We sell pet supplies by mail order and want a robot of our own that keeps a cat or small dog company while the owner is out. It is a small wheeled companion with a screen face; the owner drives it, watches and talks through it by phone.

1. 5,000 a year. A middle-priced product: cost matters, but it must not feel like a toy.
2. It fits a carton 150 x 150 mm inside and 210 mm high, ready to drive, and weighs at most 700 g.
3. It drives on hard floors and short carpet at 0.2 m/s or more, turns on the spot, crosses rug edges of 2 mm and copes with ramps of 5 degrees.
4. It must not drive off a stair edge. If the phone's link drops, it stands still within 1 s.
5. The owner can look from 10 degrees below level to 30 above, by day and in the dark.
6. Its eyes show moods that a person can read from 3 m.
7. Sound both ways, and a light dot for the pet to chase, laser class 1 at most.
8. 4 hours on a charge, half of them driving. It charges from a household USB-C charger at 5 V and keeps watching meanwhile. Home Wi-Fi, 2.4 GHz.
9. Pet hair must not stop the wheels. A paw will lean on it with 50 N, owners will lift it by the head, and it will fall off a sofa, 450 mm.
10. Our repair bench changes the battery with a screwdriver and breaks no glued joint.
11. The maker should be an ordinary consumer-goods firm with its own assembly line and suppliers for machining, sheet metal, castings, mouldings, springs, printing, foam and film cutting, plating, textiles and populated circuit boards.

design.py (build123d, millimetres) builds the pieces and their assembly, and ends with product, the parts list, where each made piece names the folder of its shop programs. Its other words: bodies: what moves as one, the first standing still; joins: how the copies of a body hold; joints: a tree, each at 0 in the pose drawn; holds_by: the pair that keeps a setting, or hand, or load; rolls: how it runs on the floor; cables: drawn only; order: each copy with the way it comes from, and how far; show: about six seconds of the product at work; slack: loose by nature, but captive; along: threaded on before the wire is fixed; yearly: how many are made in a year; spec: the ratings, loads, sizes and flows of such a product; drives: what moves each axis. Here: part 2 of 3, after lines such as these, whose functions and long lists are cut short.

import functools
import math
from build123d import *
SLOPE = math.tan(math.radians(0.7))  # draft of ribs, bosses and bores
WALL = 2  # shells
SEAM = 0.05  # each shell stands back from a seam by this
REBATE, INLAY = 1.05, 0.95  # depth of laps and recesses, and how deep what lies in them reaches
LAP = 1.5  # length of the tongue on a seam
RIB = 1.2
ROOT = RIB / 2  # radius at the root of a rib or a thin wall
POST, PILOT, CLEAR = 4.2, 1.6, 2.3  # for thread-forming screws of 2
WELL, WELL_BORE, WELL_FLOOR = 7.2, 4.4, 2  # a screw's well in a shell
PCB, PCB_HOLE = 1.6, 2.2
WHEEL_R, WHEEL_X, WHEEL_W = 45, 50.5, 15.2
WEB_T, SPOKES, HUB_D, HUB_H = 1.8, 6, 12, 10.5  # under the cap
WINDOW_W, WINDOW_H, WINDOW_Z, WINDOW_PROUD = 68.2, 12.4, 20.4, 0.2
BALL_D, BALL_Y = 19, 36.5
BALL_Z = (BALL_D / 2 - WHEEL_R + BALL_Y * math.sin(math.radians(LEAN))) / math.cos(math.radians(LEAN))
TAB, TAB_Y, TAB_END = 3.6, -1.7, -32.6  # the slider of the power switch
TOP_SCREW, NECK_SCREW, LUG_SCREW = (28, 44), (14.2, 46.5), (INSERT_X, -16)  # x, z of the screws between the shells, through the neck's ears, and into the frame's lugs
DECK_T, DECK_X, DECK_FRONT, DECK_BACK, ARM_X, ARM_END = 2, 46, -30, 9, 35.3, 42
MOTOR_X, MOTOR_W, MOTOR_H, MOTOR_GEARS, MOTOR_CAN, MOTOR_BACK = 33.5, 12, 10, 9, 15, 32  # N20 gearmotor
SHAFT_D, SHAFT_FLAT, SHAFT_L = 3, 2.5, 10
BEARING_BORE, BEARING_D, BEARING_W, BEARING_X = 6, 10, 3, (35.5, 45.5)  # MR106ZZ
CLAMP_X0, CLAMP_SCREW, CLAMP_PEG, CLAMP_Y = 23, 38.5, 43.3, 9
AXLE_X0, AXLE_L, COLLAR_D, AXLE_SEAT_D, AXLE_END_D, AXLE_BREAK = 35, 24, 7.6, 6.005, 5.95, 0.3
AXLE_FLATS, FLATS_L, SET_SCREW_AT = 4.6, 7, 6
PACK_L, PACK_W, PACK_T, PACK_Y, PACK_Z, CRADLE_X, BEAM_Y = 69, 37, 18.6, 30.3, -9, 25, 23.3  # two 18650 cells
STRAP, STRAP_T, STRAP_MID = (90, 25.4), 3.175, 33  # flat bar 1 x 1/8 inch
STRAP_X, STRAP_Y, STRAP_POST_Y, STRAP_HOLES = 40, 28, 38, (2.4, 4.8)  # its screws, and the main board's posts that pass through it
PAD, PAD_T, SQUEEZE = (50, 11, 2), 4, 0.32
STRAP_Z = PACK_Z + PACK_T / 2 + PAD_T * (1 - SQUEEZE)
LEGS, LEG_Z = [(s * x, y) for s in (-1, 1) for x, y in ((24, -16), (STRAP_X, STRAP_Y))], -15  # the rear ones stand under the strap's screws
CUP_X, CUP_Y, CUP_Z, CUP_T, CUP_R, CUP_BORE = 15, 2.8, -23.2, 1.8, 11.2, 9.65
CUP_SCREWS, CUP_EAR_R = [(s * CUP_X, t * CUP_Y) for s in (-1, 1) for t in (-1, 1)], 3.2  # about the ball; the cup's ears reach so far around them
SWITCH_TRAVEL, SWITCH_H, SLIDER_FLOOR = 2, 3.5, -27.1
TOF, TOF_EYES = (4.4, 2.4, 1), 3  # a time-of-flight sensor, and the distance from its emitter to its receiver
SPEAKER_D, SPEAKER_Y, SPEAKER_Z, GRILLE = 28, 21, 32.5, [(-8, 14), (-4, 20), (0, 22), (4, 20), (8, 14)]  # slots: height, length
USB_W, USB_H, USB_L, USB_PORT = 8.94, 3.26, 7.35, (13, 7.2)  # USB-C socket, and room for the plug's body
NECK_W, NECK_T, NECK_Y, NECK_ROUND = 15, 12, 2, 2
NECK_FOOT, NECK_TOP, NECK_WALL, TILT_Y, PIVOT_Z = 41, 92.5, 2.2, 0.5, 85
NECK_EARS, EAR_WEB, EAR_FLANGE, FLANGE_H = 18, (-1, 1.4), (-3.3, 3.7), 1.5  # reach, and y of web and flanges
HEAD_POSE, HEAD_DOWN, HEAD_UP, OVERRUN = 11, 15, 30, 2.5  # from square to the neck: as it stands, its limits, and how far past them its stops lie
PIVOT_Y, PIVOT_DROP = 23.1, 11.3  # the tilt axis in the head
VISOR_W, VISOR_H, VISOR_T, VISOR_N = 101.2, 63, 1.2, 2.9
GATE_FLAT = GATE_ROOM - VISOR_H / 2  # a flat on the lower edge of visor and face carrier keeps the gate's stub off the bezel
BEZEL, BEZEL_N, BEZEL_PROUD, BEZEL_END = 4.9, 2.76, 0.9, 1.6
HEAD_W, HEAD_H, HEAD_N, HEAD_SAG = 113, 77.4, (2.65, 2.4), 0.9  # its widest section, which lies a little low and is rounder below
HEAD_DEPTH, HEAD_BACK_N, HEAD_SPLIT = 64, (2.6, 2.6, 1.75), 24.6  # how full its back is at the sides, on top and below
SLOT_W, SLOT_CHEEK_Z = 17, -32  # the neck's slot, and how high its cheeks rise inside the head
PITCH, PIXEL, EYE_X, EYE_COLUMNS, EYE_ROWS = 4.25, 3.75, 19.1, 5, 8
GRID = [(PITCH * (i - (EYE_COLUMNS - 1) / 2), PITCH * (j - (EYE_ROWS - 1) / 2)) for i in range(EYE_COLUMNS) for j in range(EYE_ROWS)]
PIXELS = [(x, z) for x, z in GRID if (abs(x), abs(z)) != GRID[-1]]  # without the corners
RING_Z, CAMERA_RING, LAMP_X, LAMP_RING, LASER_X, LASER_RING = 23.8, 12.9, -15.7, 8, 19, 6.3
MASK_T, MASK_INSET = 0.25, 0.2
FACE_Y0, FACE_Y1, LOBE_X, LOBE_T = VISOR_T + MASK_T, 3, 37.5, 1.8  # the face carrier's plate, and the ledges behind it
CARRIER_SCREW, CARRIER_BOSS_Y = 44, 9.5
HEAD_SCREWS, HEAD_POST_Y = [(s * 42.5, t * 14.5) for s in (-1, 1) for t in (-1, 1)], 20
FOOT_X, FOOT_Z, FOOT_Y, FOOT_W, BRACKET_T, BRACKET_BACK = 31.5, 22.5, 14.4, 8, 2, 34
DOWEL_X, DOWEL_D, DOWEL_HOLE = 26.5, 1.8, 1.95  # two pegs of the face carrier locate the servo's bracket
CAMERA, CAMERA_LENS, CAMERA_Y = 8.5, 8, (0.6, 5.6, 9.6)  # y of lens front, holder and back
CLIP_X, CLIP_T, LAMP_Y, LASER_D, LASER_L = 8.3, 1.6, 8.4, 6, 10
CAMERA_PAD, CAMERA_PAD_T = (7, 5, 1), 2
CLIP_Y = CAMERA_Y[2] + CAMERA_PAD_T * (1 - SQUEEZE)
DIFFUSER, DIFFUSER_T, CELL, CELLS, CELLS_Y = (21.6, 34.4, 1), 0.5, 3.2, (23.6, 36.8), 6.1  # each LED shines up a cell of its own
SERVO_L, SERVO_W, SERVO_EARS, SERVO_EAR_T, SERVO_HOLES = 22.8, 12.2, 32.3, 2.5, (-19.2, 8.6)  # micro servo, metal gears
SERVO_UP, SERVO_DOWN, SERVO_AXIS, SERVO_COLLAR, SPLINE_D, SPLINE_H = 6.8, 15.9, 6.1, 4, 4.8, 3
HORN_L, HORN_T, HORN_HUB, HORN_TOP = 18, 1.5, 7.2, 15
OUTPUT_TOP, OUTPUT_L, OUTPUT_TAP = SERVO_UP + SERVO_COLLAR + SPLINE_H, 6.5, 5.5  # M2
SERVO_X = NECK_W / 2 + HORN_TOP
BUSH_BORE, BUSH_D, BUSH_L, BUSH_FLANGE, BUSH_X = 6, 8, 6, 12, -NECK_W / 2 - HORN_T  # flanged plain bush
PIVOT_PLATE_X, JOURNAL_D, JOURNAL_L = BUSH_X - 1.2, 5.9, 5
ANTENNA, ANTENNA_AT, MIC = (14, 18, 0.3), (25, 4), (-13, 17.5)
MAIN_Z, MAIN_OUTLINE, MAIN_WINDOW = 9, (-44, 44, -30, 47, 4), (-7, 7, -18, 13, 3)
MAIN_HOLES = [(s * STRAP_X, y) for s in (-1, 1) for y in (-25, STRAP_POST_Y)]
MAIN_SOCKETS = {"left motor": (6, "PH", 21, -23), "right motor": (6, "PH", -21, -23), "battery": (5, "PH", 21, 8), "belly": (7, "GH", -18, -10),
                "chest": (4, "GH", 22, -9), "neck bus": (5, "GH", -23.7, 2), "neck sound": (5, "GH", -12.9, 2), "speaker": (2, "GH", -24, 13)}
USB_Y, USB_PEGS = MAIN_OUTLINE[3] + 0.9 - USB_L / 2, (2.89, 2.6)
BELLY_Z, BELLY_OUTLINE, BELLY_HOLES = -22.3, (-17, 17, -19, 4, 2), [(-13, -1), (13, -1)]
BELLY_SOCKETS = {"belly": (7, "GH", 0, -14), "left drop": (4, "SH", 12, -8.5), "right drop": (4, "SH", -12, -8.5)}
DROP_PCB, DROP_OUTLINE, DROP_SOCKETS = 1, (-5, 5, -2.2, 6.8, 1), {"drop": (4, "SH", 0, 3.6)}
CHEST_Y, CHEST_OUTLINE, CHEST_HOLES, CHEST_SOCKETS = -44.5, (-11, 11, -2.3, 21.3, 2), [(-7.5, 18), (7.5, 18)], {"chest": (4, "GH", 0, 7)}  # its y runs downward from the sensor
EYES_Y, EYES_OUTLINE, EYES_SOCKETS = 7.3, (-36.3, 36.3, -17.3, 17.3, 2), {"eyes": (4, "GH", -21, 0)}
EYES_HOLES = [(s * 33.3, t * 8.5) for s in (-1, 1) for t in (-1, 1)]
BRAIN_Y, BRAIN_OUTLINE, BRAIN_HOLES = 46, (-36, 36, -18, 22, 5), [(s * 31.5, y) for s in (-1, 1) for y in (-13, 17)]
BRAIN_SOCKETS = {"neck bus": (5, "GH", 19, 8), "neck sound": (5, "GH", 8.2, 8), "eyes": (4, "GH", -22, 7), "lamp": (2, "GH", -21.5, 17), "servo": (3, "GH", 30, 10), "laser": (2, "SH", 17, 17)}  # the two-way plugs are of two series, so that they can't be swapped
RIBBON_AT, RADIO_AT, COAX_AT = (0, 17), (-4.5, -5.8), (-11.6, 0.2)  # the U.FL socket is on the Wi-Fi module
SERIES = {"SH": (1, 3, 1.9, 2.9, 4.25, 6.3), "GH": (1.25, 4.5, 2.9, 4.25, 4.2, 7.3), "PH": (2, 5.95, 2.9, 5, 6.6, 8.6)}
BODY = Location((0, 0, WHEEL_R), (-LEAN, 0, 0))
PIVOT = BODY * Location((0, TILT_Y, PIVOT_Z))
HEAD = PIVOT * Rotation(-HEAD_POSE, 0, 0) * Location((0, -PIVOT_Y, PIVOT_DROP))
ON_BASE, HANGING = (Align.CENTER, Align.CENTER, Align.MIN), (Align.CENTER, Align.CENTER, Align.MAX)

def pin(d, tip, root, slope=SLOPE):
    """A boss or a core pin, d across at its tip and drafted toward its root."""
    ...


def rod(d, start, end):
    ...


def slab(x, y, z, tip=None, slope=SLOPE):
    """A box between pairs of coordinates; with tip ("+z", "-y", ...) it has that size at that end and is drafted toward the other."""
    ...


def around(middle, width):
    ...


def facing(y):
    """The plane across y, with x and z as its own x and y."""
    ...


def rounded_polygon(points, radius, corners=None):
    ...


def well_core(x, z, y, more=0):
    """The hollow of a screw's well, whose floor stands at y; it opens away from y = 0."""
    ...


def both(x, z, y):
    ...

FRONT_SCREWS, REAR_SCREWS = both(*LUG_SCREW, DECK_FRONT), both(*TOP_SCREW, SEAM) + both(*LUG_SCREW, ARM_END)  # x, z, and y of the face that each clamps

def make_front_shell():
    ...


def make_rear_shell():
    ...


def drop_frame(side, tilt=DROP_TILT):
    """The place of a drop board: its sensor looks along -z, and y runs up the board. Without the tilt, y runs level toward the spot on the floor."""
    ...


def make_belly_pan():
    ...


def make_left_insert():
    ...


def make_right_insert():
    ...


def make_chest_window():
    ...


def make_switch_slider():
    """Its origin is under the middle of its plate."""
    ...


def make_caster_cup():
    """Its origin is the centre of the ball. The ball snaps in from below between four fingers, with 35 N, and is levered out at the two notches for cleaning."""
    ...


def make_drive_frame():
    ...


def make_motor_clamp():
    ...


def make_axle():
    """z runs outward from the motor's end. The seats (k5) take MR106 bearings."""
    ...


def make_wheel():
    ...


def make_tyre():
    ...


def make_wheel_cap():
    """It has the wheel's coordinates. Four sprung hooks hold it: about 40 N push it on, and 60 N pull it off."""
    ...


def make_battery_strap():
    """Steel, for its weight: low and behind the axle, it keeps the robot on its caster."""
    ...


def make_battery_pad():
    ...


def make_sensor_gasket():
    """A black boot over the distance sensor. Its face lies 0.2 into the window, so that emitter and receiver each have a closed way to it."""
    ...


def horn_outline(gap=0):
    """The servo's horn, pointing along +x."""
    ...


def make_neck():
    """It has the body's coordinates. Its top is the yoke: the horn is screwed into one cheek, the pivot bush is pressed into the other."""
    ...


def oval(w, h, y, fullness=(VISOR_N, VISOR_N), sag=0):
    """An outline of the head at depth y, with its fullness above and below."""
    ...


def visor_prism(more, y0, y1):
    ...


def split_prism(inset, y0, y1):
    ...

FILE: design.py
def brow_section(t, inset):
    """From the bezel's edge (t = 0) to the widest section (t = 1)."""
    swell, w, h = 0.45 * t + 0.55 * (1 - (1 - min(t, 1)) ** 2), VISOR_W + 2 * BEZEL, VISOR_H + 2 * BEZEL
    return oval(w + (HEAD_W - w) * swell - 2 * inset, h + (HEAD_H - h) * swell - 2 * inset, BEZEL_END + (HEAD_SPLIT - SEAM - BEZEL_END) * t, [BEZEL_N + (n - BEZEL_N) * swell for n in HEAD_N], HEAD_SAG * swell)


@functools.cache
def brow(inset=0, start=0, end=1):
    return Solid.make_loft([brow_section(start + (end - start) * k / 4, inset) for k in range(5)])


@functools.cache
def skull(inset=0, past=0):
    """From the widest section to the back of the head."""
    rims, deep = [], HEAD_DEPTH - HEAD_SPLIT - inset
    for k in range(11):
        u = math.sin(math.radians(8.5 * k))
        y, (wide, high, low) = deep * u, [(1 - u ** n) ** (1 / n) for n in HEAD_BACK_N]
        w, h = HEAD_W - 2 * inset - 0.05 * y, HEAD_H - 2 * inset - 0.05 * y
        rims.append(oval(w * wide, h * (high + low) / 2, HEAD_SPLIT + SEAM + y - past * (1 - k / 10), HEAD_N, HEAD_SAG - h * (high - low) / 4))
    return Solid.make_loft(rims)


def neck_slot(low=-70):
    """The neck's way through the underside. Its ends lie flat on the neck and stop the head just past its limits, before the chin meets the body."""
    rims = []
    for z in (-22, low):
        ends = zip(around(NECK_Y - TILT_Y, NECK_T), (-math.radians(HEAD_DOWN + OVERRUN), math.radians(HEAD_UP + OVERRUN)))
        front, back = (PIVOT_Y + face / math.cos(turn) - (z + PIVOT_DROP) * math.tan(turn) for face, turn in ends)
        left = [(SLOT_W / 2 - 1.5 * SLOPE * abs(y - HEAD_SPLIT), y, z) for y in (front, HEAD_SPLIT, back)]
        rims.append(rounded_polygon(left + [(-x, y, z) for x, y, _ in left[::-1]], 1.5, lambda v: abs(v.Y - HEAD_SPLIT) > 1))
    return Solid.make_loft(rims, ruled=True)


def slot_cheeks(y0, y1, tip):
    return Compound([slab((s * (SLOT_W / 2 - 0.1), s * (SLOT_W / 2 + RIB)), (y0, y1), (-45, SLOT_CHEEK_Z), tip) for s in (-1, 1)])


def carrier_cup(side, more=0):
    return pin(POST + 0.3 + more, (side * CARRIER_SCREW, CARRIER_BOSS_Y + more / 2, 0), (side * CARRIER_SCREW, 0, 0))


def make_head_front():
    ledge = FACE_Y1 + LOBE_T
    crest = [(-0.3, 0.1), (0.9, -0.6), (2.2, -BEZEL_PROUD), (3.5, -0.6), (4.4, 0.3)]
    with BuildPart() as shell:
        rims = [oval(VISOR_W + 2 * a, VISOR_H + 2 * a, y, [VISOR_N + (BEZEL_N - VISOR_N) * a / BEZEL] * 2) for a, y in crest] + [brow_section(0, 0)]
        face = Shell.make_loft(rims).faces() + [f for f in brow().faces() if f.bounding_box().max.Y > HEAD_SPLIT - 1] + [Face(rims[0])]
        add(Solid(Shell(face)).fix())  # bezel and brow
        add(split_prism(REBATE, HEAD_SPLIT - 1, HEAD_SPLIT + LAP))  # tongue
        rim, bed = (Solid.make_loft([oval(VISOR_W + 2 * gap, VISOR_H + 2 * gap, y) for gap, y in ends], ruled=True) for ends in (((0.2 + RIB, 0), (0.1 + RIB, ledge)), ((0.15, -2), (0.06, ledge + 1))))
        add(brow(WALL, -0.01, 1.1) - rim, mode=Mode.SUBTRACT)
        add(slot_cheeks(0, HEAD_SPLIT - SEAM, "+y") & brow(1.2, -0.01, 1.1))
        add(bed - [slab((s * LOBE_X, s * 60), (FACE_Y1, 10), (-40, 40)) for s in (-1, 1)], mode=Mode.SUBTRACT)  # leaves a ledge each side
        add([pin(POST, (x, HEAD_POST_Y, z), (x, ledge - 0.5, z)) for x, z in HEAD_SCREWS])
        add([pin(WELL + 0.2, (s * CARRIER_SCREW, CARRIER_BOSS_Y + LOBE_T, 0), (s * CARRIER_SCREW, ledge - 0.5, 0)) for s in (-1, 1)])
        add([carrier_cup(s) for s in (-1, 1)] + [rod(CLEAR, (s * CARRIER_SCREW, 5, 0), (s * CARRIER_SCREW, 15, 0)) for s in (-1, 1)], mode=Mode.SUBTRACT)
        add([pin(PILOT - 0.1, (x, HEAD_POST_Y - 7, z), (x, HEAD_POST_Y, z)) for x, z in HEAD_SCREWS] + [neck_slot()], mode=Mode.SUBTRACT)
    return shell.part


def mic_core(more=0):
    return pin(2 + more, (MIC[0], BRAIN_Y + 1.5 - more / 2, MIC[1]), (MIC[0], 70, MIC[1]))


def make_head_back():
    with BuildPart() as shell:
        add(skull())
        add([skull(WALL, 0.3), split_prism(INLAY, HEAD_SPLIT - 1, HEAD_SPLIT + LAP + 0.2)], mode=Mode.SUBTRACT)
        posts = [pin(WELL, (x, HEAD_SPLIT + 3, z), (x, 60, z)) for x, z in HEAD_SCREWS] + [pin(POST, (x, BRAIN_Y, z), (x, 60, z)) for x, z in BRAIN_HOLES + [MIC]]
        add(slot_cheeks(HEAD_SPLIT + LAP + 0.3, 60, "-y") & skull(1.2, 0.2))
        add(Compound(posts) & skull(1.2, 0.2))  # wells, the board's posts and the microphone's duct
        add([pin(WELL - 2 * SLOPE * (HEAD_SPLIT + 3 - HEAD_POST_Y), (x, HEAD_POST_Y, z), (x, HEAD_SPLIT + 3, z)) for x, z in HEAD_SCREWS])
        add([well_core(x, z, HEAD_POST_Y) for x, z in HEAD_SCREWS] + [rod(CLEAR, (x, HEAD_POST_Y, z), (x, HEAD_POST_Y + 3, z)) for x, z in HEAD_SCREWS], mode=Mode.SUBTRACT)
        add([rod(PILOT, (x, BRAIN_Y, z), (x, BRAIN_Y + 5.2, z)) for x, z in BRAIN_HOLES], mode=Mode.SUBTRACT)
        add([mic_core(), rod(1.2, (MIC[0], BRAIN_Y, MIC[1]), (MIC[0], BRAIN_Y + 2, MIC[1])), neck_slot()], mode=Mode.SUBTRACT)
    return shell.part


RINGS = [(0, CAMERA_RING), (LAMP_X, LAMP_RING), (LASER_X, LASER_RING)]


def make_visor():
    with BuildPart() as visor:
        add(visor_prism(0, 0, VISOR_T))
        split(bisect_by=Plane.XY.offset(GATE_FLAT))
        with BuildSketch(facing(VISOR_T)):
            for x, d in RINGS:
                with Locations((x, RING_Z)):
                    Circle(d / 2 - 0.25)
        extrude(amount=VISOR_T, mode=Mode.SUBTRACT)
        chamfer(visor.edges().filter_by(GeomType.CIRCLE).group_by(Axis.Y)[0], 0.25)
    return visor.part


FEET = [(s * FOOT_X, t * FOOT_Z) for s in (-1, 1) for t in (-1, 1)]


def make_pixel_mask():
    """Black film, adhesive on both faces: it holds the visor and gives the pixels their edges."""
    with BuildPart() as mask:
        with BuildSketch():
            add(Face(Plane.XZ.to_local_coords(oval(VISOR_W - 2 * MASK_INSET, VISOR_H - 2 * MASK_INSET, 0))))
            with Locations(*[(s * EYE_X + x, z) for s in (-1, 1) for x, z in PIXELS]):
                Rectangle(PIXEL, PIXEL, mode=Mode.SUBTRACT)
            for x, d in RINGS:
                with Locations((x, RING_Z)):
                    Circle(d / 2 - 0.25, mode=Mode.SUBTRACT)
        extrude(amount=MASK_T, dir=(0, 0, 1))
    return mask.part


def diffuser_bed(side, more=0):
    return slab(around(side * EYE_X, DIFFUSER[0] + 0.4 + more), (0, FACE_Y0 + DIFFUSER_T), around(0, DIFFUSER[1] + 0.4 + more))


def make_face_carrier():
    """The black plate behind the mask: its cells part the pixels, and its back holds most of what the head carries."""
    inside, reach = FACE_Y1 - 0.5, LOBE_X - 1.5
    posts = [(x, z, FOOT_Y, 7) for x, z in FEET] + [(x, z, EYES_Y, 4.9) for x, z in EYES_HOLES]  # x, z, end, depth of the pilot hole
    posts += [(s * CARRIER_SCREW, 0, CARRIER_BOSS_Y, 6.9) for s in (-1, 1)] + [(s * CLIP_X, RING_Z, CLIP_Y, 6.5) for s in (-1, 1)]
    ribs, seats = [(11, -1), (8, 1)], [((-reach, -9.5), -1), ((9.5, reach), -1), ((-reach, -20), 1), ((23, reach), 1)]  # end and side; span and side
    with BuildPart() as carrier:
        add(visor_prism(0, FACE_Y0, FACE_Y1))
        split(bisect_by=Plane.XY.offset(GATE_FLAT))
        add([slab((-reach, reach), (inside, end), around(side * FOOT_Z, RIB), "+y") for end, side in ribs])
        add([slab(around(s * EYE_X, CELLS[0]), (inside, CELLS_Y), around(0, CELLS[1]), "+y") for s in (-1, 1)])
        add(slab(around(0, CAMERA + 2.6), (inside, CAMERA_Y[2] - 0.6), around(RING_Z, CAMERA + 2.6), "+y"))
        fillet([e for root in carrier.faces().sort_by(SortBy.AREA)[-2].inner_wires() for e in root.edges()], ROOT)  # ribs, cells and the camera's seat run into the plate's back
        add([pin(POST, (x, end, z), (x, inside, z)) for x, z, end, _ in posts])
        add([pin(7.4, (LAMP_X, LAMP_Y, RING_Z), (LAMP_X, inside, RING_Z)), pin(LASER_D + 2.4, (LASER_X, 9, RING_Z), (LASER_X, inside, RING_Z))])
        add([slab(span, (inside, FOOT_Y), around(side * FOOT_Z, RIB), "+y") for span, side in seats])  # the brackets' feet lie on these
        for z in (-FOOT_Z, FOOT_Z):
            add([pin(DOWEL_D + 1.2, (DOWEL_X, FOOT_Y, z), (DOWEL_X, inside, z)), pin(DOWEL_D - 0.4, (DOWEL_X, FOOT_Y + 1.8, z), (DOWEL_X, FOOT_Y + 1.3, z), 0.4), rod(DOWEL_D, (DOWEL_X, FOOT_Y, z), (DOWEL_X, FOOT_Y + 1.3, z))])
        with Locations((-EYE_X, 0), (EYE_X, 0)):
            with Locations(*[(x, 0, z) for x, z in GRID]):
                add(slab(around(0, CELL), (FACE_Y0, CELLS_Y), around(0, CELL), "-y"), mode=Mode.SUBTRACT)
        add([diffuser_bed(-1), diffuser_bed(1), rod(3.5, (LASER_X, 0, RING_Z), (LASER_X, FACE_Y1, RING_Z))], mode=Mode.SUBTRACT)
        add([pin(CAMERA_LENS + 0.2, (0, 0, RING_Z), (0, CAMERA_Y[1], RING_Z)), slab(around(0, CAMERA + 0.3), (CAMERA_Y[1], 12), around(RING_Z, CAMERA + 0.3), "-y")], mode=Mode.SUBTRACT)
        add([pin(5.1, (LAMP_X, 0, RING_Z), (LAMP_X, 12, RING_Z)), pin(LASER_D + 0.15, (LASER_X, FACE_Y1, RING_Z), (LASER_X, 12, RING_Z))], mode=Mode.SUBTRACT)
        add([pin(PILOT - 0.1, (x, end - depth, z), (x, end, z)) for x, z, end, depth in posts], mode=Mode.SUBTRACT)
    return carrier.part


def make_eye_diffuser():
    """Opal film between the mask and the cells."""
    with BuildPart() as diffuser:
        with BuildSketch():
            RectangleRounded(*DIFFUSER)
        extrude(amount=DIFFUSER_T)
    return diffuser.part


def make_camera_clip():
    with BuildPart() as clip:
        with BuildSketch():
            SlotCenterToCenter(2 * CLIP_X, 5.6)
            with Locations((-CLIP_X, 0), (CLIP_X, 0)):
                Circle(CLEAR / 2, mode=Mode.SUBTRACT)
        extrude(amount=CLIP_T)
    return clip.part


def make_camera_pad():
    """Foam on the clip, which presses the camera onto its ledge."""
    with BuildPart() as pad:
        with BuildSketch():
            RectangleRounded(*CAMERA_PAD)
        extrude(amount=CAMERA_PAD_T)
    return pad.part


def bracket(x, side):
    """A wall across the tilt axis with its face at x, and two ribbed feet that reach to that side."""
    edge, end, tip = FOOT_Z + FOOT_W / 2 + 0.8, side * (FOOT_X + 3.5), "+x" if side > 0 else "-x"
    with BuildPart() as part:
        with BuildSketch(Plane.YZ.offset(x)):
            Polygon((FOOT_Y, -edge), (BRACKET_BACK - 6, -edge), (BRACKET_BACK, -edge + 6), (BRACKET_BACK, edge - 12), (BRACKET_BACK - 10, edge), (FOOT_Y, edge), align=None)
        extrude(amount=BRACKET_T, dir=(side, 0, 0))
        for t in (-1, 1):
            reach = (x + side, end)
            add(slab(reach, (FOOT_Y - 1, FOOT_Y + BRACKET_T), around(t * FOOT_Z, FOOT_W), tip) & slab((-50, 50), (FOOT_Y, 50), (-50, 50)))
            add(slab(reach, (FOOT_Y + 1, FOOT_Y + 8.6), around(t * (FOOT_Z + FOOT_W / 2 - 0.4), 1.5), tip))
            add(rod(CLEAR, (side * FOOT_X, FOOT_Y - 1, t * FOOT_Z), (side * FOOT_X, FOOT_Y + 3, t * FOOT_Z)), mode=Mode.SUBTRACT)
    return part.part


SERVO_SCREWS = [-PIVOT_DROP - along for along in SERVO_HOLES]


def make_servo_bracket():
    """The servo slides into its fork from behind, so that its lead passes no wall."""
    low, high = around(-PIVOT_DROP - SERVO_AXIS + SERVO_L / 2, SERVO_L + 0.4)
    with BuildPart() as part:
        add(bracket(SERVO_X, 1))
        add(slab((SERVO_X + 1, SERVO_X + 6.5), (FOOT_Y - 1, FOOT_Y + BRACKET_T), around(0, 2 * FOOT_Z - FOOT_W + 2), "+x") & slab((0, 50), (FOOT_Y, 50), (-50, 50)))  # ties the fork's prongs
        add([pin(POST, (SERVO_X + 6.5, PIVOT_Y, z), (SERVO_X + 1, PIVOT_Y, z)) for z in SERVO_SCREWS])
        add(slab((SERVO_X - 1, SERVO_X + 8), (PIVOT_Y - SERVO_W / 2 - 0.2, BRACKET_BACK + 1), (low, high)), mode=Mode.SUBTRACT)
        chamfer(part.edges().filter_by(Axis.X).group_by(Axis.Y)[-1].filter_by_position(Axis.Z, low - 0.1, high + 0.1), 0.8)
        add([rod(PILOT, (SERVO_X, PIVOT_Y, z), (SERVO_X + 7, PIVOT_Y, z)) for z in SERVO_SCREWS], mode=Mode.SUBTRACT)
        add([rod(DOWEL_HOLE, (DOWEL_X, FOOT_Y - 1, z), (DOWEL_X, FOOT_Y + 3, z)) for z in (-FOOT_Z, FOOT_Z)], mode=Mode.SUBTRACT)
    return part.part


def make_pivot_plate():
    """It goes on after the servo's bracket is screwed down: its journal finds the bush, and its screws then hold it there."""
    on_axis = lambda x: (x, PIVOT_Y, -PIVOT_DROP)
    with BuildPart() as part:
        add(bracket(PIVOT_PLATE_X, -1))
        add(rod(JOURNAL_D, on_axis(PIVOT_PLATE_X), on_axis(PIVOT_PLATE_X + JOURNAL_L)))
        chamfer(part.edges().group_by(Axis.X)[-1], 0.5)
        add(pin(2.6, on_axis(PIVOT_PLATE_X + JOURNAL_L - 1.6), on_axis(PIVOT_PLATE_X - 3)), mode=Mode.SUBTRACT)
    return part.part


# ---------------------------------------------------------------- bare boards

def board(outline, thickness, holes, window=None, leads=()):
    with BuildPart() as part:
        with BuildSketch():
            for (x0, x1, y0, y1, corner), mode in [(outline, Mode.ADD)] + [(window, Mode.SUBTRACT)] * bool(window):
                with Locations(((x0 + x1) / 2, (y0 + y1) / 2)):
                    RectangleRounded(x1 - x0, y1 - y0, corner, mode=mode)
            for x, y, d in [(x, y, PCB_HOLE) for x, y in holes] + list(leads):
                with Locations((x, y)):
                    Circle(d / 2, mode=Mode.SUBTRACT)
        extrude(amount=thickness)
    return part.part


SWITCH_PINS = (-2.5, 0, 2.5)


def make_main_board():
    return board(MAIN_OUTLINE, PCB, MAIN_HOLES, MAIN_WINDOW, leads=[(s * USB_PEGS[0], USB_Y - USB_PEGS[1], 0.65) for s in (-1, 1)])


def make_belly_board():
    return board(BELLY_OUTLINE, PCB, BELLY_HOLES, leads=[(x - SWITCH_TRAVEL / 2, TAB_Y, 0.9) for x in SWITCH_PINS])


def make_drop_board():
    return board(DROP_OUTLINE, DROP_PCB, [])


def make_chest_board():
    return board(CHEST_OUTLINE, PCB, CHEST_HOLES)


def make_eye_board():
    return board(EYES_OUTLINE, PCB, EYES_HOLES)


def make_head_board():
    return board(BRAIN_OUTLINE, PCB, BRAIN_HOLES, leads=[(*MIC, 0.5)])


# ---------------------------------------------------------------- bought parts

def make_motor():
    """N20 gearmotor with encoder: its face lies on z = 0 and its shaft points to +z."""
    end = -MOTOR_GEARS - MOTOR_CAN
    with BuildPart() as motor:
        Box(MOTOR_W, MOTOR_H, 1.5, align=HANGING)
        with Locations((0, 0, 1 - MOTOR_GEARS)):
            Box(MOTOR_W, MOTOR_H, 1, align=HANGING)
        with Locations(*[(s * (MOTOR_W / 2 - 1.1), s * (1.1 - MOTOR_H / 2), -0.5) for s in (-1, 1)]):
            Cylinder(1, MOTOR_GEARS - 1, align=HANGING)  # posts between the plates
        with Locations((-1.8, -1.8, 0.8 - MOTOR_GEARS)):
            Cylinder(2.9, 3.2, align=ON_BASE)  # a middle gear
        Cylinder(2, 0.8, align=ON_BASE)
        Cylinder(SHAFT_D / 2 + 0.03, 4, mode=Mode.SUBTRACT)
        with Locations((-4.5, 0), (4.5, 0)):
            Cylinder(0.8, 4, mode=Mode.SUBTRACT)
        with BuildSketch(Plane.XY.offset(-MOTOR_GEARS)):
            Circle(MOTOR_W / 2)
            Rectangle(MOTOR_W + 1, MOTOR_H, mode=Mode.INTERSECT)
        extrude(amount=-MOTOR_CAN)
        with Locations((0, 0, end)):
            Cylinder(2.5, 1, align=HANGING)
        with Locations((-4, 0, end), (4, 0, end)):
            Box(0.4, 1.8, 3, align=HANGING)  # terminals
        with Locations((0, 0, end - 2)):
            Box(MOTOR_W, MOTOR_H, 1, align=HANGING)  # the encoder's board
            Cylinder(0.5, 4, align=HANGING)
        with Locations((0, 0, -MOTOR_BACK)):
            Cylinder(3.8, 3, align=ON_BASE)  # its magnet
    return motor.part


def make_motor_shaft():
    with BuildPart() as shaft:
        with Locations((0, 0, -4.5)):
            Cylinder(SHAFT_D / 2, SHAFT_L + 4.5, align=ON_BASE)
            Cylinder(3.3, 2.8, align=ON_BASE)  # the last gear
        add(slab((-2, 2), (SHAFT_FLAT - SHAFT_D / 2, 3), (1, SHAFT_L)), mode=Mode.SUBTRACT)
    return shaft.part


def ring(bore, outside, width):
    with BuildPart() as part:
        Cylinder(outside / 2, width, align=ON_BASE)
        Cylinder(bore / 2, width, align=ON_BASE, mode=Mode.SUBTRACT)
    return part.part


def make_bearing_inner():
    return ring(BEARING_BORE, BEARING_BORE + 1.2, BEARING_W)


def make_bearing_outer():
    with BuildPart() as outer:
        add(ring(BEARING_D - 1.4, BEARING_D, BEARING_W))
        with Locations((0, 0, 0.2)):
            add(ring(BEARING_BORE + 1.26, BEARING_D - 1, BEARING_W - 0.4))  # balls, cage and shields as one with this ring
    return outer.part


def make_pivot_bush():
    with BuildPart() as bush:
        Cylinder(BUSH_D / 2, BUSH_L - 1, align=HANGING)
        chamfer(bush.edges().group_by(Axis.Z)[0], 0.5)
        Cylinder(BUSH_FLANGE / 2, 1, align=ON_BASE)
        Hole(BUSH_BORE / 2)
    return bush.part


def make_servo_case():
    """The underside of its ears lies on z = 0, and its output stands on the z axis."""
    mid = SERVO_AXIS - SERVO_L / 2
    with BuildPart() as case:
        with BuildSketch(Plane.XY.offset(-SERVO_DOWN)):
            with Locations((mid, 0)):
                RectangleRounded(SERVO_L, SERVO_W, 0.6)
        extrude(amount=SERVO_DOWN + SERVO_UP)
        with BuildSketch():
            with Locations((mid, 0)):
                RectangleRounded(SERVO_EARS, SERVO_W, 1)
            with Locations(*[(x, 0) for x in SERVO_HOLES]):
                Circle(1.1, mode=Mode.SUBTRACT)
        extrude(amount=SERVO_EAR_T)
        with BuildSketch(Plane.XY.offset(SERVO_UP)):
            Circle(5.8)
            with Locations((-6.6, 0)):
                Circle(2.8)
        extrude(amount=SERVO_COLLAR)
        with Locations((0, 0, SERVO_UP + SERVO_COLLAR)):
            Hole(SPLINE_D / 2 + 0.05, OUTPUT_L - SPLINE_H)
    return case.part


def make_servo_output():
    with BuildPart() as output:
        with Locations((0, 0, OUTPUT_TOP)):
            Cylinder(SPLINE_D / 2, OUTPUT_L, align=HANGING)
            Hole(1, OUTPUT_TAP)
            with PolarLocations(SPLINE_D / 2, 21):
                Box(0.5, 0.3, SPLINE_H - 0.4, align=HANGING, mode=Mode.SUBTRACT)
    return output.part


def make_servo_horn():
    low = SERVO_UP + SERVO_COLLAR + 0.5
    with BuildPart() as horn:
        add(Solid.extrude(Pos(0, 0, HORN_TOP) * horn_outline(), (0, 0, -HORN_T)))
        with Locations((0, 0, low)):
            Cylinder(HORN_HUB / 2, HORN_TOP - low, align=ON_BASE)
            Cylinder(SPLINE_D / 2 + 0.02, SPLINE_H - 0.5, align=ON_BASE, mode=Mode.SUBTRACT)
        with Locations(*[(HORN_L * f, 0) for f in (0.48, 0.62, 0.76, 0.9)]):
            Hole(0.5, 20)
        with Locations((0, 0, HORN_TOP)):
            Hole(1.1, HORN_T)
    return horn.part


def make_ball():
    with BuildPart() as ball:
        Sphere(BALL_D / 2)
    return ball.part

def make_battery():
    with BuildPart() as pack:
        with BuildSketch(Plane.YZ):
            SlotOverall(PACK_W, PACK_T)
        extrude(amount=PACK_L / 2, both=True)
    return pack.part


def make_speaker():
    """Its rim lies on z = 0 and it sounds toward +z."""
    r = SPEAKER_D / 2
    with BuildPart() as speaker:
        with BuildSketch(Plane.XZ):
            Polygon((0, -1.2), (4.8, -2), (r - 2, -0.6), (r - 2, 0), (r, 0), (r, -1.1), (r - 2.3, -1.1), (r - 2.6, -3.1), (6.75, -3.1), (6.75, -5), (0, -5), align=None)
        revolve(axis=Axis.Z)
        with Locations((0, -8.9, -3.1)):
            Box(5, 3.6, 0.6, align=HANGING)  # terminals
    return speaker.part


def make_switch_body():
    with BuildPart() as body:
        Box(8.5, 3.7, SWITCH_H, align=ON_BASE)
        with Locations((0, 0, SWITCH_H)):
            Box(2 + SWITCH_TRAVEL + 0.05, 1.7, 2, mode=Mode.SUBTRACT)
        with Locations(*[(x, 0) for x in SWITCH_PINS]):
            Box(0.6, 0.4, 3.2, align=HANGING)
    return body.part


def make_switch_lever():
    with BuildPart() as lever:
        with Locations((0, 0, SWITCH_H - 0.95)):
            Box(2, 1.5, 3.95, align=ON_BASE)
    return lever.part


def tof_sensor():
    """A time-of-flight sensor that looks toward +z."""
    with BuildPart() as sensor:
        Box(*TOF, align=ON_BASE)
        with Locations(*[(s * TOF_EYES / 2, 0, TOF[2]) for s in (-1, 1)]):
            Hole(0.3, 0.2)
    return sensor.part


def make_drop_sensor():
    return tof_sensor()


def make_distance_sensor():
    return tof_sensor()


def make_camera():
    """It looks toward +z from its back at z = 0."""
    front, holder, back = CAMERA_Y
    with BuildPart() as camera:
        Box(CAMERA, CAMERA, back - holder, align=ON_BASE)
        Cylinder(CAMERA_LENS / 2, back - front, align=ON_BASE)
        with Locations((0, 0, back - front)):
            Cone(1.8, 3.1, 0.6, align=HANGING, mode=Mode.SUBTRACT)
        with Locations((0, 0, back - front - 3.6)):
            Sphere(3.5)  # the front lens
    return camera.part


def make_lamp():
    with BuildPart() as lamp:
        Cylinder(2.9, 1, align=ON_BASE)
        Cylinder(2.5, 6.1, align=ON_BASE)
        with Locations((0, 0, 6.1)):
            Sphere(2.5)
        with Locations((-1.27, 0), (1.27, 0)):
            Box(0.5, 0.5, 3, align=HANGING)
    return lamp.part


def make_laser():
    with BuildPart() as laser:
        Cylinder(LASER_D / 2, LASER_L, align=HANGING)
        Hole(1.2, 1)
    return laser.part


def make_antenna():
    with BuildPart() as antenna:
        Box(*ANTENNA, align=ON_BASE)
    return antenna.part


def make_socket(ways, series):
    pitch, ends, plug_ends, deep, high, _ = SERIES[series]
    with BuildPart() as socket:
        Box(pitch * (ways - 1) + ends, deep, high, align=ON_BASE)
        with Locations((0, 0, high)):
            Box(pitch * (ways - 1) + plug_ends, deep - 1.3, high - 1.2, align=HANGING, mode=Mode.SUBTRACT)
        with Locations((0, deep / 2, high)):
            Box(1.3, 2, high - 1.2, align=HANGING, mode=Mode.SUBTRACT)  # keyway
    return socket.part


def make_plug(ways, series):
    pitch, _, ends, deep, high, top = SERIES[series]
    with BuildPart() as plug:
        with Locations((0, 0, 1.2)):
            Box(pitch * (ways - 1) + ends, deep - 1.26, top - 1.2, align=ON_BASE)
        with Locations((0, deep / 2 - 0.5, 1.2)):
            Box(1.2, 1, top - 1.2, align=ON_BASE)  # key
        with Locations((0, 0, top)):
            with GridLocations(pitch, 1, ways, 1):
                Box(0.7 * pitch, min(pitch, 1.2), 1, align=HANGING, mode=Mode.SUBTRACT)
    return plug.part


def make_usb_socket():
    """USB-C, its mouth toward +y."""
    with BuildPart() as socket:
        with BuildSketch(facing(USB_L / 2)):
            with Locations((0, USB_H / 2)):
                RectangleRounded(USB_W, USB_H, 1.3)
        extrude(amount=USB_L)
        with BuildSketch(facing(USB_L / 2)):
            with Locations((0, USB_H / 2)):
                RectangleRounded(8.34, 2.56, 1.1)
                Rectangle(6.7, 0.7, mode=Mode.SUBTRACT)
        extrude(amount=6.2, mode=Mode.SUBTRACT)
    return socket.part


def make_ribbon_socket():
    with BuildPart() as socket:
        Box(16.1, 5.6, 2, align=ON_BASE)
        with Locations((0, 2.8, 0.9)):
            Box(12.6, 5, 0.4, mode=Mode.SUBTRACT)
    return socket.part


def make_screw(d, length, head, high, point):
    with BuildPart() as screw:
        with BuildSketch(Plane.XZ):
            Polygon((0, -length), (point[0] / 2, -length), (d / 2, point[1] - length), (d / 2, 0), (head / 2, 0), (head / 2, high / 2), (head / 3, high), (0, high), align=None)
        revolve(axis=Axis.Z)
        with Locations((0, 0, high)):
            with PolarLocations(0, 2, angular_range=180):
                Box(head / 2, d / 5, high * 0.6, align=HANGING, mode=Mode.SUBTRACT)
    return screw.part


def make_set_screw():
    with BuildPart() as screw:
        Cylinder(1, 3, align=HANGING)
        chamfer(screw.edges().group_by(Axis.Z)[0], 0.25)
        with BuildSketch():
            RegularPolygon(0.45, 6, major_radius=False)
        extrude(amount=-0.8, mode=Mode.SUBTRACT)
    return screw.part


# ---------------------------------------------------------------- places

UP, DOWN, FRONT, BACK, LEFT, RIGHT = (0, 0, 1), (0, 0, -1), (0, -1, 0), (0, 1, 0), (1, 0, 0), (-1, 0, 0)
SIDES = {"left": BODY, "right": BODY * Rotation(0, 0, 180)}


def pointing(frame, at, way, x_dir=None):
    """The place in a frame at which a piece's z points that way."""
    return frame * Plane(at, x_dir or (BACK if way[0] else LEFT), way).location


def on_axles(x):
    return [pointing(side, (x, 0, 0), LEFT) for side in SIDES.values()]


BOARDS = {"Main board": (pointing(BODY, (0, 0, MAIN_Z), UP), PCB, MAIN_SOCKETS), "Belly board": (pointing(BODY, (0, 0, BELLY_Z), UP), PCB, BELLY_SOCKETS),
          "Chest board": (pointing(BODY, (0, CHEST_Y, WINDOW_Z), BACK), PCB, CHEST_SOCKETS), "Eye board": (pointing(HEAD, (0, EYES_Y, 0), BACK), PCB, EYES_SOCKETS),
          "Head board": (pointing(HEAD, (0, BRAIN_Y, 0), FRONT), PCB, BRAIN_SOCKETS),
          "Drop board-1": (BODY * drop_frame(1), DROP_PCB, DROP_SOCKETS), "Drop board-2": (BODY * drop_frame(-1), DROP_PCB, DROP_SOCKETS)}  # place, thickness, sockets
DROP_BOARDS = list(BOARDS)[-2:]


def on_board(name, x, y):
    return BOARDS[name][0] * Location((x, y, BOARDS[name][1]))


SOCKETS = [(name, use, f"{series} {ways}", on_board(name, x, y)) for name, (_, _, sockets) in BOARDS.items() for use, (ways, series, x, y) in sockets.items()]
SCREWS = {  # length and places of the thread-forming screws
    "Eye board": (6, [on_board("Eye board", *at) for at in EYES_HOLES]),
    "Chest board": (6, [on_board("Chest board", *at) for at in CHEST_HOLES]),
    "Belly board": (6, [on_board("Belly board", *at) for at in BELLY_HOLES]),
    "Head board": (6, [on_board("Head board", *at) for at in BRAIN_HOLES]),
    "Main board": (8, [on_board("Main board", *at) for at in MAIN_HOLES]),
    "cup": (8, [pointing(BODY, (x, BALL_Y + y, CUP_Z + CUP_T), UP) for x, y in CUP_SCREWS]),
    "pan": (8, [pointing(BODY, (x, y, LEG_Z - WELL_FLOOR), DOWN) for x, y in LEGS]),
    "clamps": (8, [pointing(side, (CLAMP_SCREW, t * CLAMP_Y, DECK_T), UP) for side in SIDES.values() for t in (-1, 1)]),
    "strap": (8, [pointing(BODY, (s * STRAP_X, STRAP_Y, STRAP_Z + STRAP_T), UP) for s in (-1, 1)]),
    "clip": (6, [pointing(HEAD, (s * CLIP_X, CLIP_Y + CLIP_T, RING_Z), BACK) for s in (-1, 1)]),
    "carrier": (8, [pointing(HEAD, (s * CARRIER_SCREW, CARRIER_BOSS_Y + LOBE_T, 0), BACK) for s in (-1, 1)]),
    "servo": (8, [pointing(HEAD, (SERVO_X - SERVO_EAR_T, PIVOT_Y, z), RIGHT) for z in SERVO_SCREWS]),
    "feet": (8, [pointing(HEAD, (x, FOOT_Y + BRACKET_T + 0.05, z), BACK) for x, z in FEET]),
    "head": (8, [pointing(HEAD, (x, HEAD_POST_Y + WELL_FLOOR, z), BACK) for x, z in HEAD_SCREWS]),
    "front": (8, [pointing(BODY, (x, y - WELL_FLOOR, z), FRONT) for x, z, y in FRONT_SCREWS]),
    "neck": (8, [pointing(BODY, (x, y, z), BACK) for x, z, y in both(*NECK_SCREW, EAR_WEB[1])]),
    "rear": (8, [pointing(BODY, (x, y + WELL_FLOOR, z), BACK) for x, z, y in REAR_SCREWS])}
SCREW_LENGTHS = sorted({length for length, _ in SCREWS.values()})
SOCKET_KINDS = sorted({kind for _, _, kind, _ in SOCKETS})


def screw_places(length):
    return [at for size, places in SCREWS.values() if size == length for at in places]


def socket_places(kind):
    return [at for _, _, its, at in SOCKETS if its == kind]


if __name__ == "__main__":
    wheel, tyre, cap, axle, clamp, diffuser = make_wheel(), make_tyre(), make_wheel_cap(), make_axle(), make_motor_clamp(), make_eye_diffuser()
    motor, shaft, inner, outer, set_screw, drop_sensor = make_motor(), make_motor_shaft(), make_bearing_inner(), make_bearing_outer(), make_set_screw(), make_drop_sensor()
    drop_board = make_drop_board()
    screw, wheel_screw = {length: make_screw(2, length, 3.8, 1.66, (0.4, 1.6)) for length in SCREW_LENGTHS}, make_screw(3, 6, 5.6, 2.4, (2.3, 0.36))
    socket = {kind: make_socket(int(kind[3:]), kind[:2]) for kind in SOCKET_KINDS}
    plug = {kind: make_plug(int(kind[3:]), kind[:2]) for kind in SOCKET_KINDS}
    bearings = [at for pair in zip(*map(on_axles, BEARING_X)) for at in pair]
    on_neck = pointing(PIVOT, (SERVO_X, 0, 0), RIGHT, DOWN)
    assembly = Compound(children=[
        BODY * make_drive_frame(),  # Drive frame-1
        BODY * make_belly_pan(),  # Belly pan-1
        BODY * make_front_shell(),  # Front shell-1
        BODY * make_rear_shell(),  # Rear shell-1
        BODY * make_left_insert(),  # Left insert-1
        BODY * make_right_insert(),  # Right insert-1
        BODY * make_chest_window(),  # Chest window-1
        BODY * Location((0, BALL_Y, BALL_Z)) * make_ball(),  # Caster ball-1
        BODY * Location((0, BALL_Y, BALL_Z)) * make_caster_cup(),  # Caster cup-1
        BODY * Location((0, TAB_Y, SLIDER_FLOOR)) * make_switch_slider(),  # Switch slider-1
        pointing(BODY, (-SWITCH_TRAVEL / 2, TAB_Y, BELLY_Z), DOWN) * make_switch_body(),  # Power switch-1
        pointing(BODY, (0, TAB_Y, BELLY_Z), DOWN) * make_switch_lever(),  # Switch lever-1
        *[pointing(BOARDS[name][0], (0, 0, 0), DOWN) * drop_sensor for name in DROP_BOARDS],  # Drop sensor
        BODY * Location((0, PACK_Y, PACK_Z)) * make_battery(),  # Battery-1
        BODY * Location((0, PACK_Y, STRAP_Z - PAD_T)) * make_battery_pad(),  # Battery pad-1
        BODY * Location((0, STRAP_MID, STRAP_Z)) * make_battery_strap(),  # Battery strap-1
        pointing(BODY, (0, CHEST_Y, WINDOW_Z), FRONT) * make_distance_sensor(),  # Distance sensor-1
        pointing(BODY, (0, CHEST_Y, WINDOW_Z), FRONT) * make_sensor_gasket(),  # Sensor gasket-1
        pointing(BODY, (0, SPEAKER_Y, SPEAKER_Z), BACK, RIGHT) * make_speaker(),  # Speaker-1
        *[side * clamp for side in SIDES.values()],  # Motor clamp
        *[at * motor for at in on_axles(MOTOR_X)],  # Gearmotor
        *[at * shaft for at in on_axles(MOTOR_X)],  # Gearmotor shaft
        *[at * axle for at in on_axles(AXLE_X0)],  # Axle
        *[pointing(side, (AXLE_X0 + SET_SCREW_AT, 0, SHAFT_FLAT - SHAFT_D / 2 + 3), UP) * set_screw for side in SIDES.values()],  # Set screw
        *[at * inner for at in bearings],  # Bearing inner ring
        *[at * outer for at in bearings],  # Bearing outer ring
        *[at * wheel for at in on_axles(WHEEL_X)],  # Wheel
        *[at * tyre for at in on_axles(WHEEL_X)],  # Tyre
        *[at * cap for at in on_axles(WHEEL_X)],  # Wheel cap
        *[at * wheel_screw for at in on_axles(WHEEL_X + HUB_H)],  # Wheel screw
        BODY * make_neck(),  # Neck-1
        pointing(PIVOT, (BUSH_X, 0, 0), RIGHT) * make_pivot_bush(),  # Pivot bush-1
        on_neck * make_servo_horn(),  # Servo horn-1
        on_neck * make_servo_output(),  # Servo output-1
        pointing(PIVOT, (NECK_W / 2 - NECK_WALL + 0.1, 0, 0), RIGHT) * make_screw(2, 8, 4, 1.6, (1.5, 0.24)),  # Horn screw-1
        pointing(HEAD, (SERVO_X, PIVOT_Y, -PIVOT_DROP), RIGHT, DOWN) * make_servo_case(),  # Servo case-1
        HEAD * make_servo_bracket(),  # Servo bracket-1
        HEAD * make_pivot_plate(),  # Pivot plate-1
        HEAD * make_head_front(),  # Head front-1
        HEAD * make_head_back(),  # Head back-1
        HEAD * make_visor(),  # Visor-1
        HEAD * make_face_carrier(),  # Face carrier-1
        pointing(HEAD, (0, FACE_Y0, 0), FRONT) * make_pixel_mask(),  # Pixel mask-1
        *[pointing(HEAD, (s * EYE_X, FACE_Y0, 0), BACK) * diffuser for s in (-1, 1)],  # Eye diffuser
        pointing(HEAD, (0, CAMERA_Y[2], RING_Z), FRONT) * make_camera(),  # Camera-1
        pointing(HEAD, (0, CLIP_Y, RING_Z), BACK) * make_camera_clip(),  # Camera clip-1
        pointing(HEAD, (0, CLIP_Y, RING_Z), FRONT) * make_camera_pad(),  # Camera pad-1
        pointing(HEAD, (LAMP_X, LAMP_Y + 1, RING_Z), FRONT) * make_lamp(),  # Night light-1
        pointing(HEAD, (LASER_X, FACE_Y1, RING_Z), FRONT) * make_laser(),  # Laser-1
        pointing(HEAD, (PIVOT_PLATE_X - BRACKET_T, *ANTENNA_AT), RIGHT) * make_antenna(),  # Antenna-1
        BOARDS["Main board"][0] * make_main_board(),  # Main board-1
        BOARDS["Belly board"][0] * make_belly_board(),  # Belly board-1
        *[BOARDS[name][0] * drop_board for name in DROP_BOARDS],  # Drop board
        BOARDS["Chest board"][0] * make_chest_board(),  # Chest board-1
        BOARDS["Eye board"][0] * make_eye_board(),  # Eye board-1
        BOARDS["Head board"][0] * make_head_board(),  # Head board-1
        on_board("Main board", 0, USB_Y) * make_usb_socket(),  # Charging socket-1
        on_board("Head board", *RIBBON_AT) * make_ribbon_socket(),  # Ribbon socket-1
        *[at * socket["GH 2"] for at in socket_places("GH 2")],  # Socket GH 2
        *[at * plug["GH 2"] for at in socket_places("GH 2")],  # Plug GH 2
        *[at * socket["GH 3"] for at in socket_places("GH 3")],  # Socket GH 3
        *[at * plug["GH 3"] for at in socket_places("GH 3")],  # Plug GH 3
        *[at * socket["GH 4"] for at in socket_places("GH 4")],  # Socket GH 4
        *[at * plug["GH 4"] for at in socket_places("GH 4")],  # Plug GH 4
        *[at * socket["GH 5"] for at in socket_places("GH 5")],  # Socket GH 5
        *[at * plug["GH 5"] for at in socket_places("GH 5")],  # Plug GH 5
        *[at * socket["GH 7"] for at in socket_places("GH 7")],  # Socket GH 7
        *[at * plug["GH 7"] for at in socket_places("GH 7")],  # Plug GH 7
        *[at * socket["PH 5"] for at in socket_places("PH 5")],  # Socket PH 5
        *[at * plug["PH 5"] for at in socket_places("PH 5")],  # Plug PH 5
        *[at * socket["PH 6"] for at in socket_places("PH 6")],  # Socket PH 6
        *[at * plug["PH 6"] for at in socket_places("PH 6")],  # Plug PH 6
        *[at * socket["SH 2"] for at in socket_places("SH 2")],  # Socket SH 2
        *[at * plug["SH 2"] for at in socket_places("SH 2")],  # Plug SH 2
        *[at * socket["SH 4"] for at in socket_places("SH 4")],  # Socket SH 4
        *[at * plug["SH 4"] for at in socket_places("SH 4")],  # Plug SH 4
        *[at * screw[6] for at in screw_places(6)],  # Screw 2x6
        *[at * screw[8] for at in screw_places(8)],  # Screw 2x8
    ])


# ---------------------------------------------------------------- product

def point(frame, at):
    return [round(v, 3) for v in (frame * Location(at)).position]


def toward(frame, way):
    return [round(v, 5) for v in ((frame * Location(way)).position - frame.position).normalized()]


def screws(use):
    """The names of the screws for one use."""
    length, places = SCREWS[use]
    before = sum(len(SCREWS[other][1]) for other in list(SCREWS)[:list(SCREWS).index(use)] if SCREWS[other][0] == length)
    return [f"Screw 2x{length}-{before + k + 1}" for k in range(len(places))]


def connectors(board_name, half):
    """The names of a board's sockets, or of their plugs."""
    return [f"{half} {kind}-{sum(other[2] == kind for other in SOCKETS[:k + 1])}" for k, (name, _, kind, _) in enumerate(SOCKETS) if name == board_name]


def put(copies, frame, way, travel):
    return {"put": copies if isinstance(copies, list) else [copies], "from": toward(frame, way), "travel": travel}


def copy_of(name):
    return name if name in DROP_BOARDS else f"{name}-1"


def populated(name, *more):
    """A board with its sockets on, as a group."""
    return {"group": name, "steps": [{"put": [copy_of(name)]}, put(connectors(name, "Socket"), BOARDS[name][0], UP, 12), *more]}


def fitted(name, travel):
    """The board goes onto its posts and is screwed down."""
    return [put(f"@{name}", BOARDS[name][0], UP, travel), put(screws(name), BOARDS[name][0], UP, 15)]


def plugged(name, *uses):
    """The plugs for those uses, or all, go into a board's sockets."""
    return put([plug for plug, use in zip(connectors(name, "Plug"), BOARDS[name][2]) if use in uses or not uses], BOARDS[name][0], UP, 10)


def drop_steps(k, name):
    place = BOARDS[name][0]
    return [populated(name, put(f"Drop sensor-{k}", place, DOWN, 5)), put(f"@{name}", BODY, UP, 20), plugged(name)]


def drive_steps(k, side):
    """Bearings and axle go onto the motor's shaft."""
    near, far = ([f"Bearing inner ring-{2 * k - j}", f"Bearing outer ring-{2 * k - j}"] for j in (1, 0))
    return [{"group": f"axle {k}", "steps": [{"put": [f"Axle-{k}"]}, put(near, side, RIGHT, 8), put(far, side, LEFT, 18)]},
            {"group": f"drive {k}", "steps": [{"put": [f"Gearmotor-{k}", f"Gearmotor shaft-{k}"]}, put(f"@axle {k}", side, LEFT, 15), put(f"Set screw-{k}", side, UP, 8)]}]


def wheel_steps(k, side):
    return [{"group": f"wheel {k}", "steps": [{"put": [f"Wheel-{k}"]}, put(f"Tyre-{k}", side, LEFT, 20)]},
            put(f"@wheel {k}", side, LEFT, 30), put(f"Wheel screw-{k}", side, LEFT, 15), put(f"Wheel cap-{k}", side, LEFT, 15)]


def run(body, frame, *stations):
    """Points of a cable, each with its direction."""
    return [[body, point(frame, at), toward(frame, way)] for at, way in stations]


def slack(body, frame, start, way, bulge, drift, turns=1):
    """A service loop: from its start the lead runs that way round a circle whose diameter is bulge, and drifts aside at each turn."""
    start, bulge, drift, stations = Vector(start), Vector(bulge) / 2, Vector(drift) / (2 * math.pi), []
    ahead = Vector(way) * bulge.length
    for t in [math.pi / 2 * k for k in range(round(4 * turns) + 1)]:
        stations.append((start + bulge * (1 - math.cos(t)) + ahead * math.sin(t) + drift * t, bulge * math.sin(t) + ahead * math.cos(t) + drift))
    return run(body, frame, *stations)


def end_at(board_name, use, way=DOWN):
    """Where a cable enters its plug (or leaves it: UP)."""
    kind, at = next((kind, at) for name, its, kind, at in SOCKETS if (name, its) == (board_name, use))
    return run("head" if board_name in ("Eye board", "Head board") else "body", at, ((0, 0, SERIES[kind[:2]][-1]), way))


def cable(d, colour, *parts):
    return {"d": d, "finish": f"{colour} rubber", "through": [station for part in parts for station in part]}


def cores(d, colours, *parts):
    """The cores of a lead, side by side along the row of the plug at its end."""
    stations, side, after, colours = [], Vector(LEFT), None, colours.split()
    for body, at, way in reversed([station for part in parts for station in part]):
        if after is not None:
            side -= (after + Vector(way)) * (side.dot(Vector(way)) / (1 + after.dot(Vector(way))))
        after = Vector(way)
        stations.insert(0, (body, Vector(at), side * d, way))
    return [cable(d, colour, [[body, [round(v, 3) for v in at + step * (k - (len(colours) - 1) / 2)], way] for body, at, step, way in stations]) for k, colour in enumerate(colours)]


def made(name, material, finish):
    return name, {"folder": name.lower().replace(" ", "_"), "material": material, "finish": finish}


def bought(name, what, material, finish, grams, **more):
    return name, {"bought": what, "material": material, "finish": finish, "grams": grams, **more}


WHITE, BLACK, GREY = "#e6e4de plastic", "#0a0a0a plastic", "#3c3f44 plastic"
GEARMOTOR = "micro metal gear motor N20, high-power winding, 6 V, 298:1, 100 rpm, 0.49 N m at 1.6 A, with Hall encoder"
SERVO, BEARING, SWITCH = "micro servo MG90S, 5 V, metal gears, 0.18 N m", "ball bearing MR106ZZ 6 x 10 x 3", "slide switch SS-12D00 G3, 0.5 A"
ENCODER_X, TILT = MOTOR_X - MOTOR_GEARS - MOTOR_CAN - 2.5, [HEAD_POSE - HEAD_UP, HEAD_POSE + HEAD_DOWN]

product = {
    "name": "PawMe pet companion robot",
    "yearly": 5000,
    "pieces": dict([
        *[made(name, "ABS", WHITE) for name in ("Front shell", "Rear shell", "Belly pan", "Left insert", "Right insert", "Switch slider", "Wheel cap", "Head front", "Head back")],
        made("Neck", "PC-ABS", WHITE), made("Wheel", "ABS", "#e08a22 plastic"), made("Tyre", "TPE", "#1b1c1e rubber"),
        made("Visor", "PC", "#080808 clear"), made("Chest window", "PC", BLACK),  # the visor is smoked; the window is of a black grade that passes infrared
        made("Face carrier", "ABS", BLACK), made("Eye diffuser", "PC", "#ffffff plastic"), made("Pixel mask", "PET", BLACK),
        *[made(name, "PA6-GF30", GREY) for name in ("Drive frame", "Motor clamp")], made("Battery strap", "mild steel S235", "zinc steel"),
        *[made(name, "PC-ABS", GREY) for name in ("Servo bracket", "Pivot plate", "Camera clip")],
        made("Caster cup", "acetal (POM)", WHITE), *[made(name, "foam", "dark grey foam") for name in ("Battery pad", "Camera pad")], made("Sensor gasket", "silicone", "black rubber"),
        ("Axle", {"folder": "axle", "material": "stainless steel 303", "finish": "stainless steel"}),
        *[made(name.split("-")[0], "FR4", "green") for name in BOARDS],
        bought("Gearmotor", GEARMOTOR, "steel", "zinc steel", 10.5), bought("Gearmotor shaft", GEARMOTOR, "steel", "steel", 1.5),
        bought("Bearing inner ring", BEARING, "steel", "steel", 0.25), bought("Bearing outer ring", BEARING, "steel", "steel", 0.5),
        bought("Servo case", SERVO, "pa6, glass-filled", "black plastic", 12.7), bought("Servo horn", SERVO, "pom", "white plastic", 0.4),
        bought("Servo output", SERVO, "brass", "brass", 0.7, threads=[{"male": False, "d": 2, "pitch": 0.4, "from": [0, 0, OUTPUT_TOP], "to": [0, 0, OUTPUT_TOP - OUTPUT_TAP]}]),
        bought("Pivot bush", "flanged plain bush 6 x 8 x 6, flange 12, plastic", "pom", "dark grey plastic", 0.3),
        bought("Caster ball", "stainless steel ball 19, black oxide", "stainless steel", "blackened steel", 28),
        bought("Battery", "lithium-ion pack 2 x 18650, 7.4 V 2.6 Ah, with protection, balancer and thermistor", "lithium-ion cells in sleeve", "blue plastic", 95),
        bought("Speaker", "small loudspeaker 28 x 5, 8 ohm, 1 W", "zinc steel", "zinc steel", 5.5),
        bought("Power switch", SWITCH, "zinc steel", "zinc steel", 0.24), bought("Switch lever", SWITCH, "pom", "black plastic", 0.04),
        bought("Drop sensor", "time-of-flight sensor VL53L4CD, 1 to 1200 mm, 100 Hz", "pc", "black plastic", 0.03), bought("Distance sensor", "time-of-flight sensor VL53L0X", "pc", "black plastic", 0.03),
        bought("Camera", "camera module OV2640, 120 degree lens with dual-pass filter (daylight and 940 nm), 24-way ribbon 100 long", "pc", "#1c1c22 plastic", 1),
        bought("Night light", "infrared LED 5 mm, 940 nm, 50 mA, with lead", "epoxy", "#14141c plastic", 0.3),
        bought("Laser", "laser module 6 x 10, 650 nm, class 1, 3 V 20 mA", "brass", "blackened steel", 1.2),
        bought("Antenna", "self-adhesive flexible antenna 2.4 GHz, 14 x 18, with U.FL lead", "polyimide", "black plastic", 0.3),
        bought("Charging socket", "USB-C socket, 16 contacts, 5 V 3 A", "stainless steel", "steel", 0.7),
        bought("Ribbon socket", "ribbon socket FH12, 24 ways, pitch 0.5", "pa6", "#d8ceb4 plastic", 0.3),
        *[bought(f"{half} {kind}", f"JST {kind[:2]} {half.lower()}, {kind[3:]} ways", "pa6", finish, round(0.04 * int(kind[3:]) * SERIES[kind[:2]][0], 2))
          for kind in SOCKET_KINDS for half, finish in (("Socket", "#d8ceb4 plastic"), ("Plug", "white plastic"))],
        *[(f"Screw 2x{length}", {"bought": f"TAPPING 2x{length}"}) for length in SCREW_LENGTHS],
        ("Wheel screw", {"bought": "ISO7045 M3x6"}), ("Horn screw", {"bought": "ISO7045 M2x8"}), ("Set screw", {"bought": "ISO4026 M2x3"})]),  # these have a thread-locking patch
    "bodies": {
        "body": ["Drive frame-1"],
        **{f"{name} wheel": [f"{piece}-{k}" for piece in ("Wheel", "Tyre", "Wheel cap", "Wheel screw", "Axle", "Set screw", "Gearmotor shaft")] + [f"Bearing inner ring-{2 * k - j}" for j in (0, 1)]
           for k, name in enumerate(SIDES, 1)},
        "head": [f"{piece}-1" for piece in ("Head front", "Head back", "Visor", "Pixel mask", "Face carrier", "Eye diffuser", "Camera", "Camera clip", "Camera pad", "Night light", "Laser", "Antenna", "Servo case",
                                            "Servo bracket", "Pivot plate", "Eye board", "Head board", "Ribbon socket")] + ["Eye diffuser-2"]
        + [name for use in ("Eye board", "Head board", "clip", "carrier", "servo", "feet", "head") for name in screws(use)]
        + [name for on in ("Eye board", "Head board") for half in ("Socket", "Plug") for name in connectors(on, half)],
        "ball": ["Caster ball-1"],
        "slider": ["Switch slider-1", "Switch lever-1"]},
    "joins": [
        ["Chest window-1", "Front shell-1", "glue"], ["Speaker-1", "Rear shell-1", "glue"], ["Battery pad-1", "Battery strap-1", "glue"], ["Sensor gasket-1", "Chest board-1", "glue"],
        *[[name, "Belly pan-1", "glue"] for name in DROP_BOARDS],
        ["Left insert-1", "Belly pan-1", "glue"], ["Right insert-1", "Belly pan-1", "glue"],
        ["Visor-1", "Pixel mask-1", "glue"], *[["Pixel mask-1", name, "glue"] for name in ("Face carrier-1", "Eye diffuser-1", "Eye diffuser-2")],
        ["Night light-1", "Face carrier-1", "glue"], ["Laser-1", "Face carrier-1", "glue"], ["Camera pad-1", "Camera clip-1", "glue"], ["Antenna-1", "Pivot plate-1", "glue"],
        ["Pivot bush-1", "Neck-1", "press"], ["Caster ball-1", "Caster cup-1", "snap"],
        *[join for k in (1, 2) for join in ([f"Tyre-{k}", f"Wheel-{k}", "press"], [f"Wheel cap-{k}", f"Wheel-{k}", "snap"])],  # the tyre is stretched over a flange
        *[[f"Bearing inner ring-{k}", f"Axle-{(k + 1) // 2}", "press"] for k in range(1, 5)],
        *[[name, copy_of(on), "solder"] for on in BOARDS for name in connectors(on, "Socket")],
        *[[*pair, "press"] for on in BOARDS for pair in zip(connectors(on, "Plug"), connectors(on, "Socket"))],  # GH plugs latch, and PH and SH plugs have a bump lock
        ["Power switch-1", "Belly board-1", "solder"], ["Distance sensor-1", "Chest board-1", "solder"], *[[f"Drop sensor-{k}", name, "solder"] for k, name in enumerate(DROP_BOARDS, 1)],
        ["Charging socket-1", "Main board-1", "solder"], ["Ribbon socket-1", "Head board-1", "solder"]],
    "joints": [
        *[{"name": f"{name} wheel", "type": "hinge", "on": "body", "moves": f"{name} wheel", "at": point(side, (WHEEL_X + WHEEL_W / 2, 0, 0)), "axis": list(LEFT)} for name, side in SIDES.items()],
        {"name": "tilt", "type": "hinge", "on": "body", "moves": "head", "at": point(PIVOT, (0, 0, 0)), "axis": list(LEFT), "range": TILT},
        {"name": "caster", "type": "ball", "on": "body", "moves": "ball", "at": point(BODY, (0, BALL_Y, BALL_Z)), "axis": list(UP), "slack": True},
        {"name": "power", "type": "slide", "on": "body", "moves": "slider", "at": point(BODY, (0, TAB_Y, SLIDER_FLOOR)), "axis": list(LEFT), "range": [-SWITCH_TRAVEL, 0],
         "holds_by": ["Switch lever-1", "Power switch-1"]}],
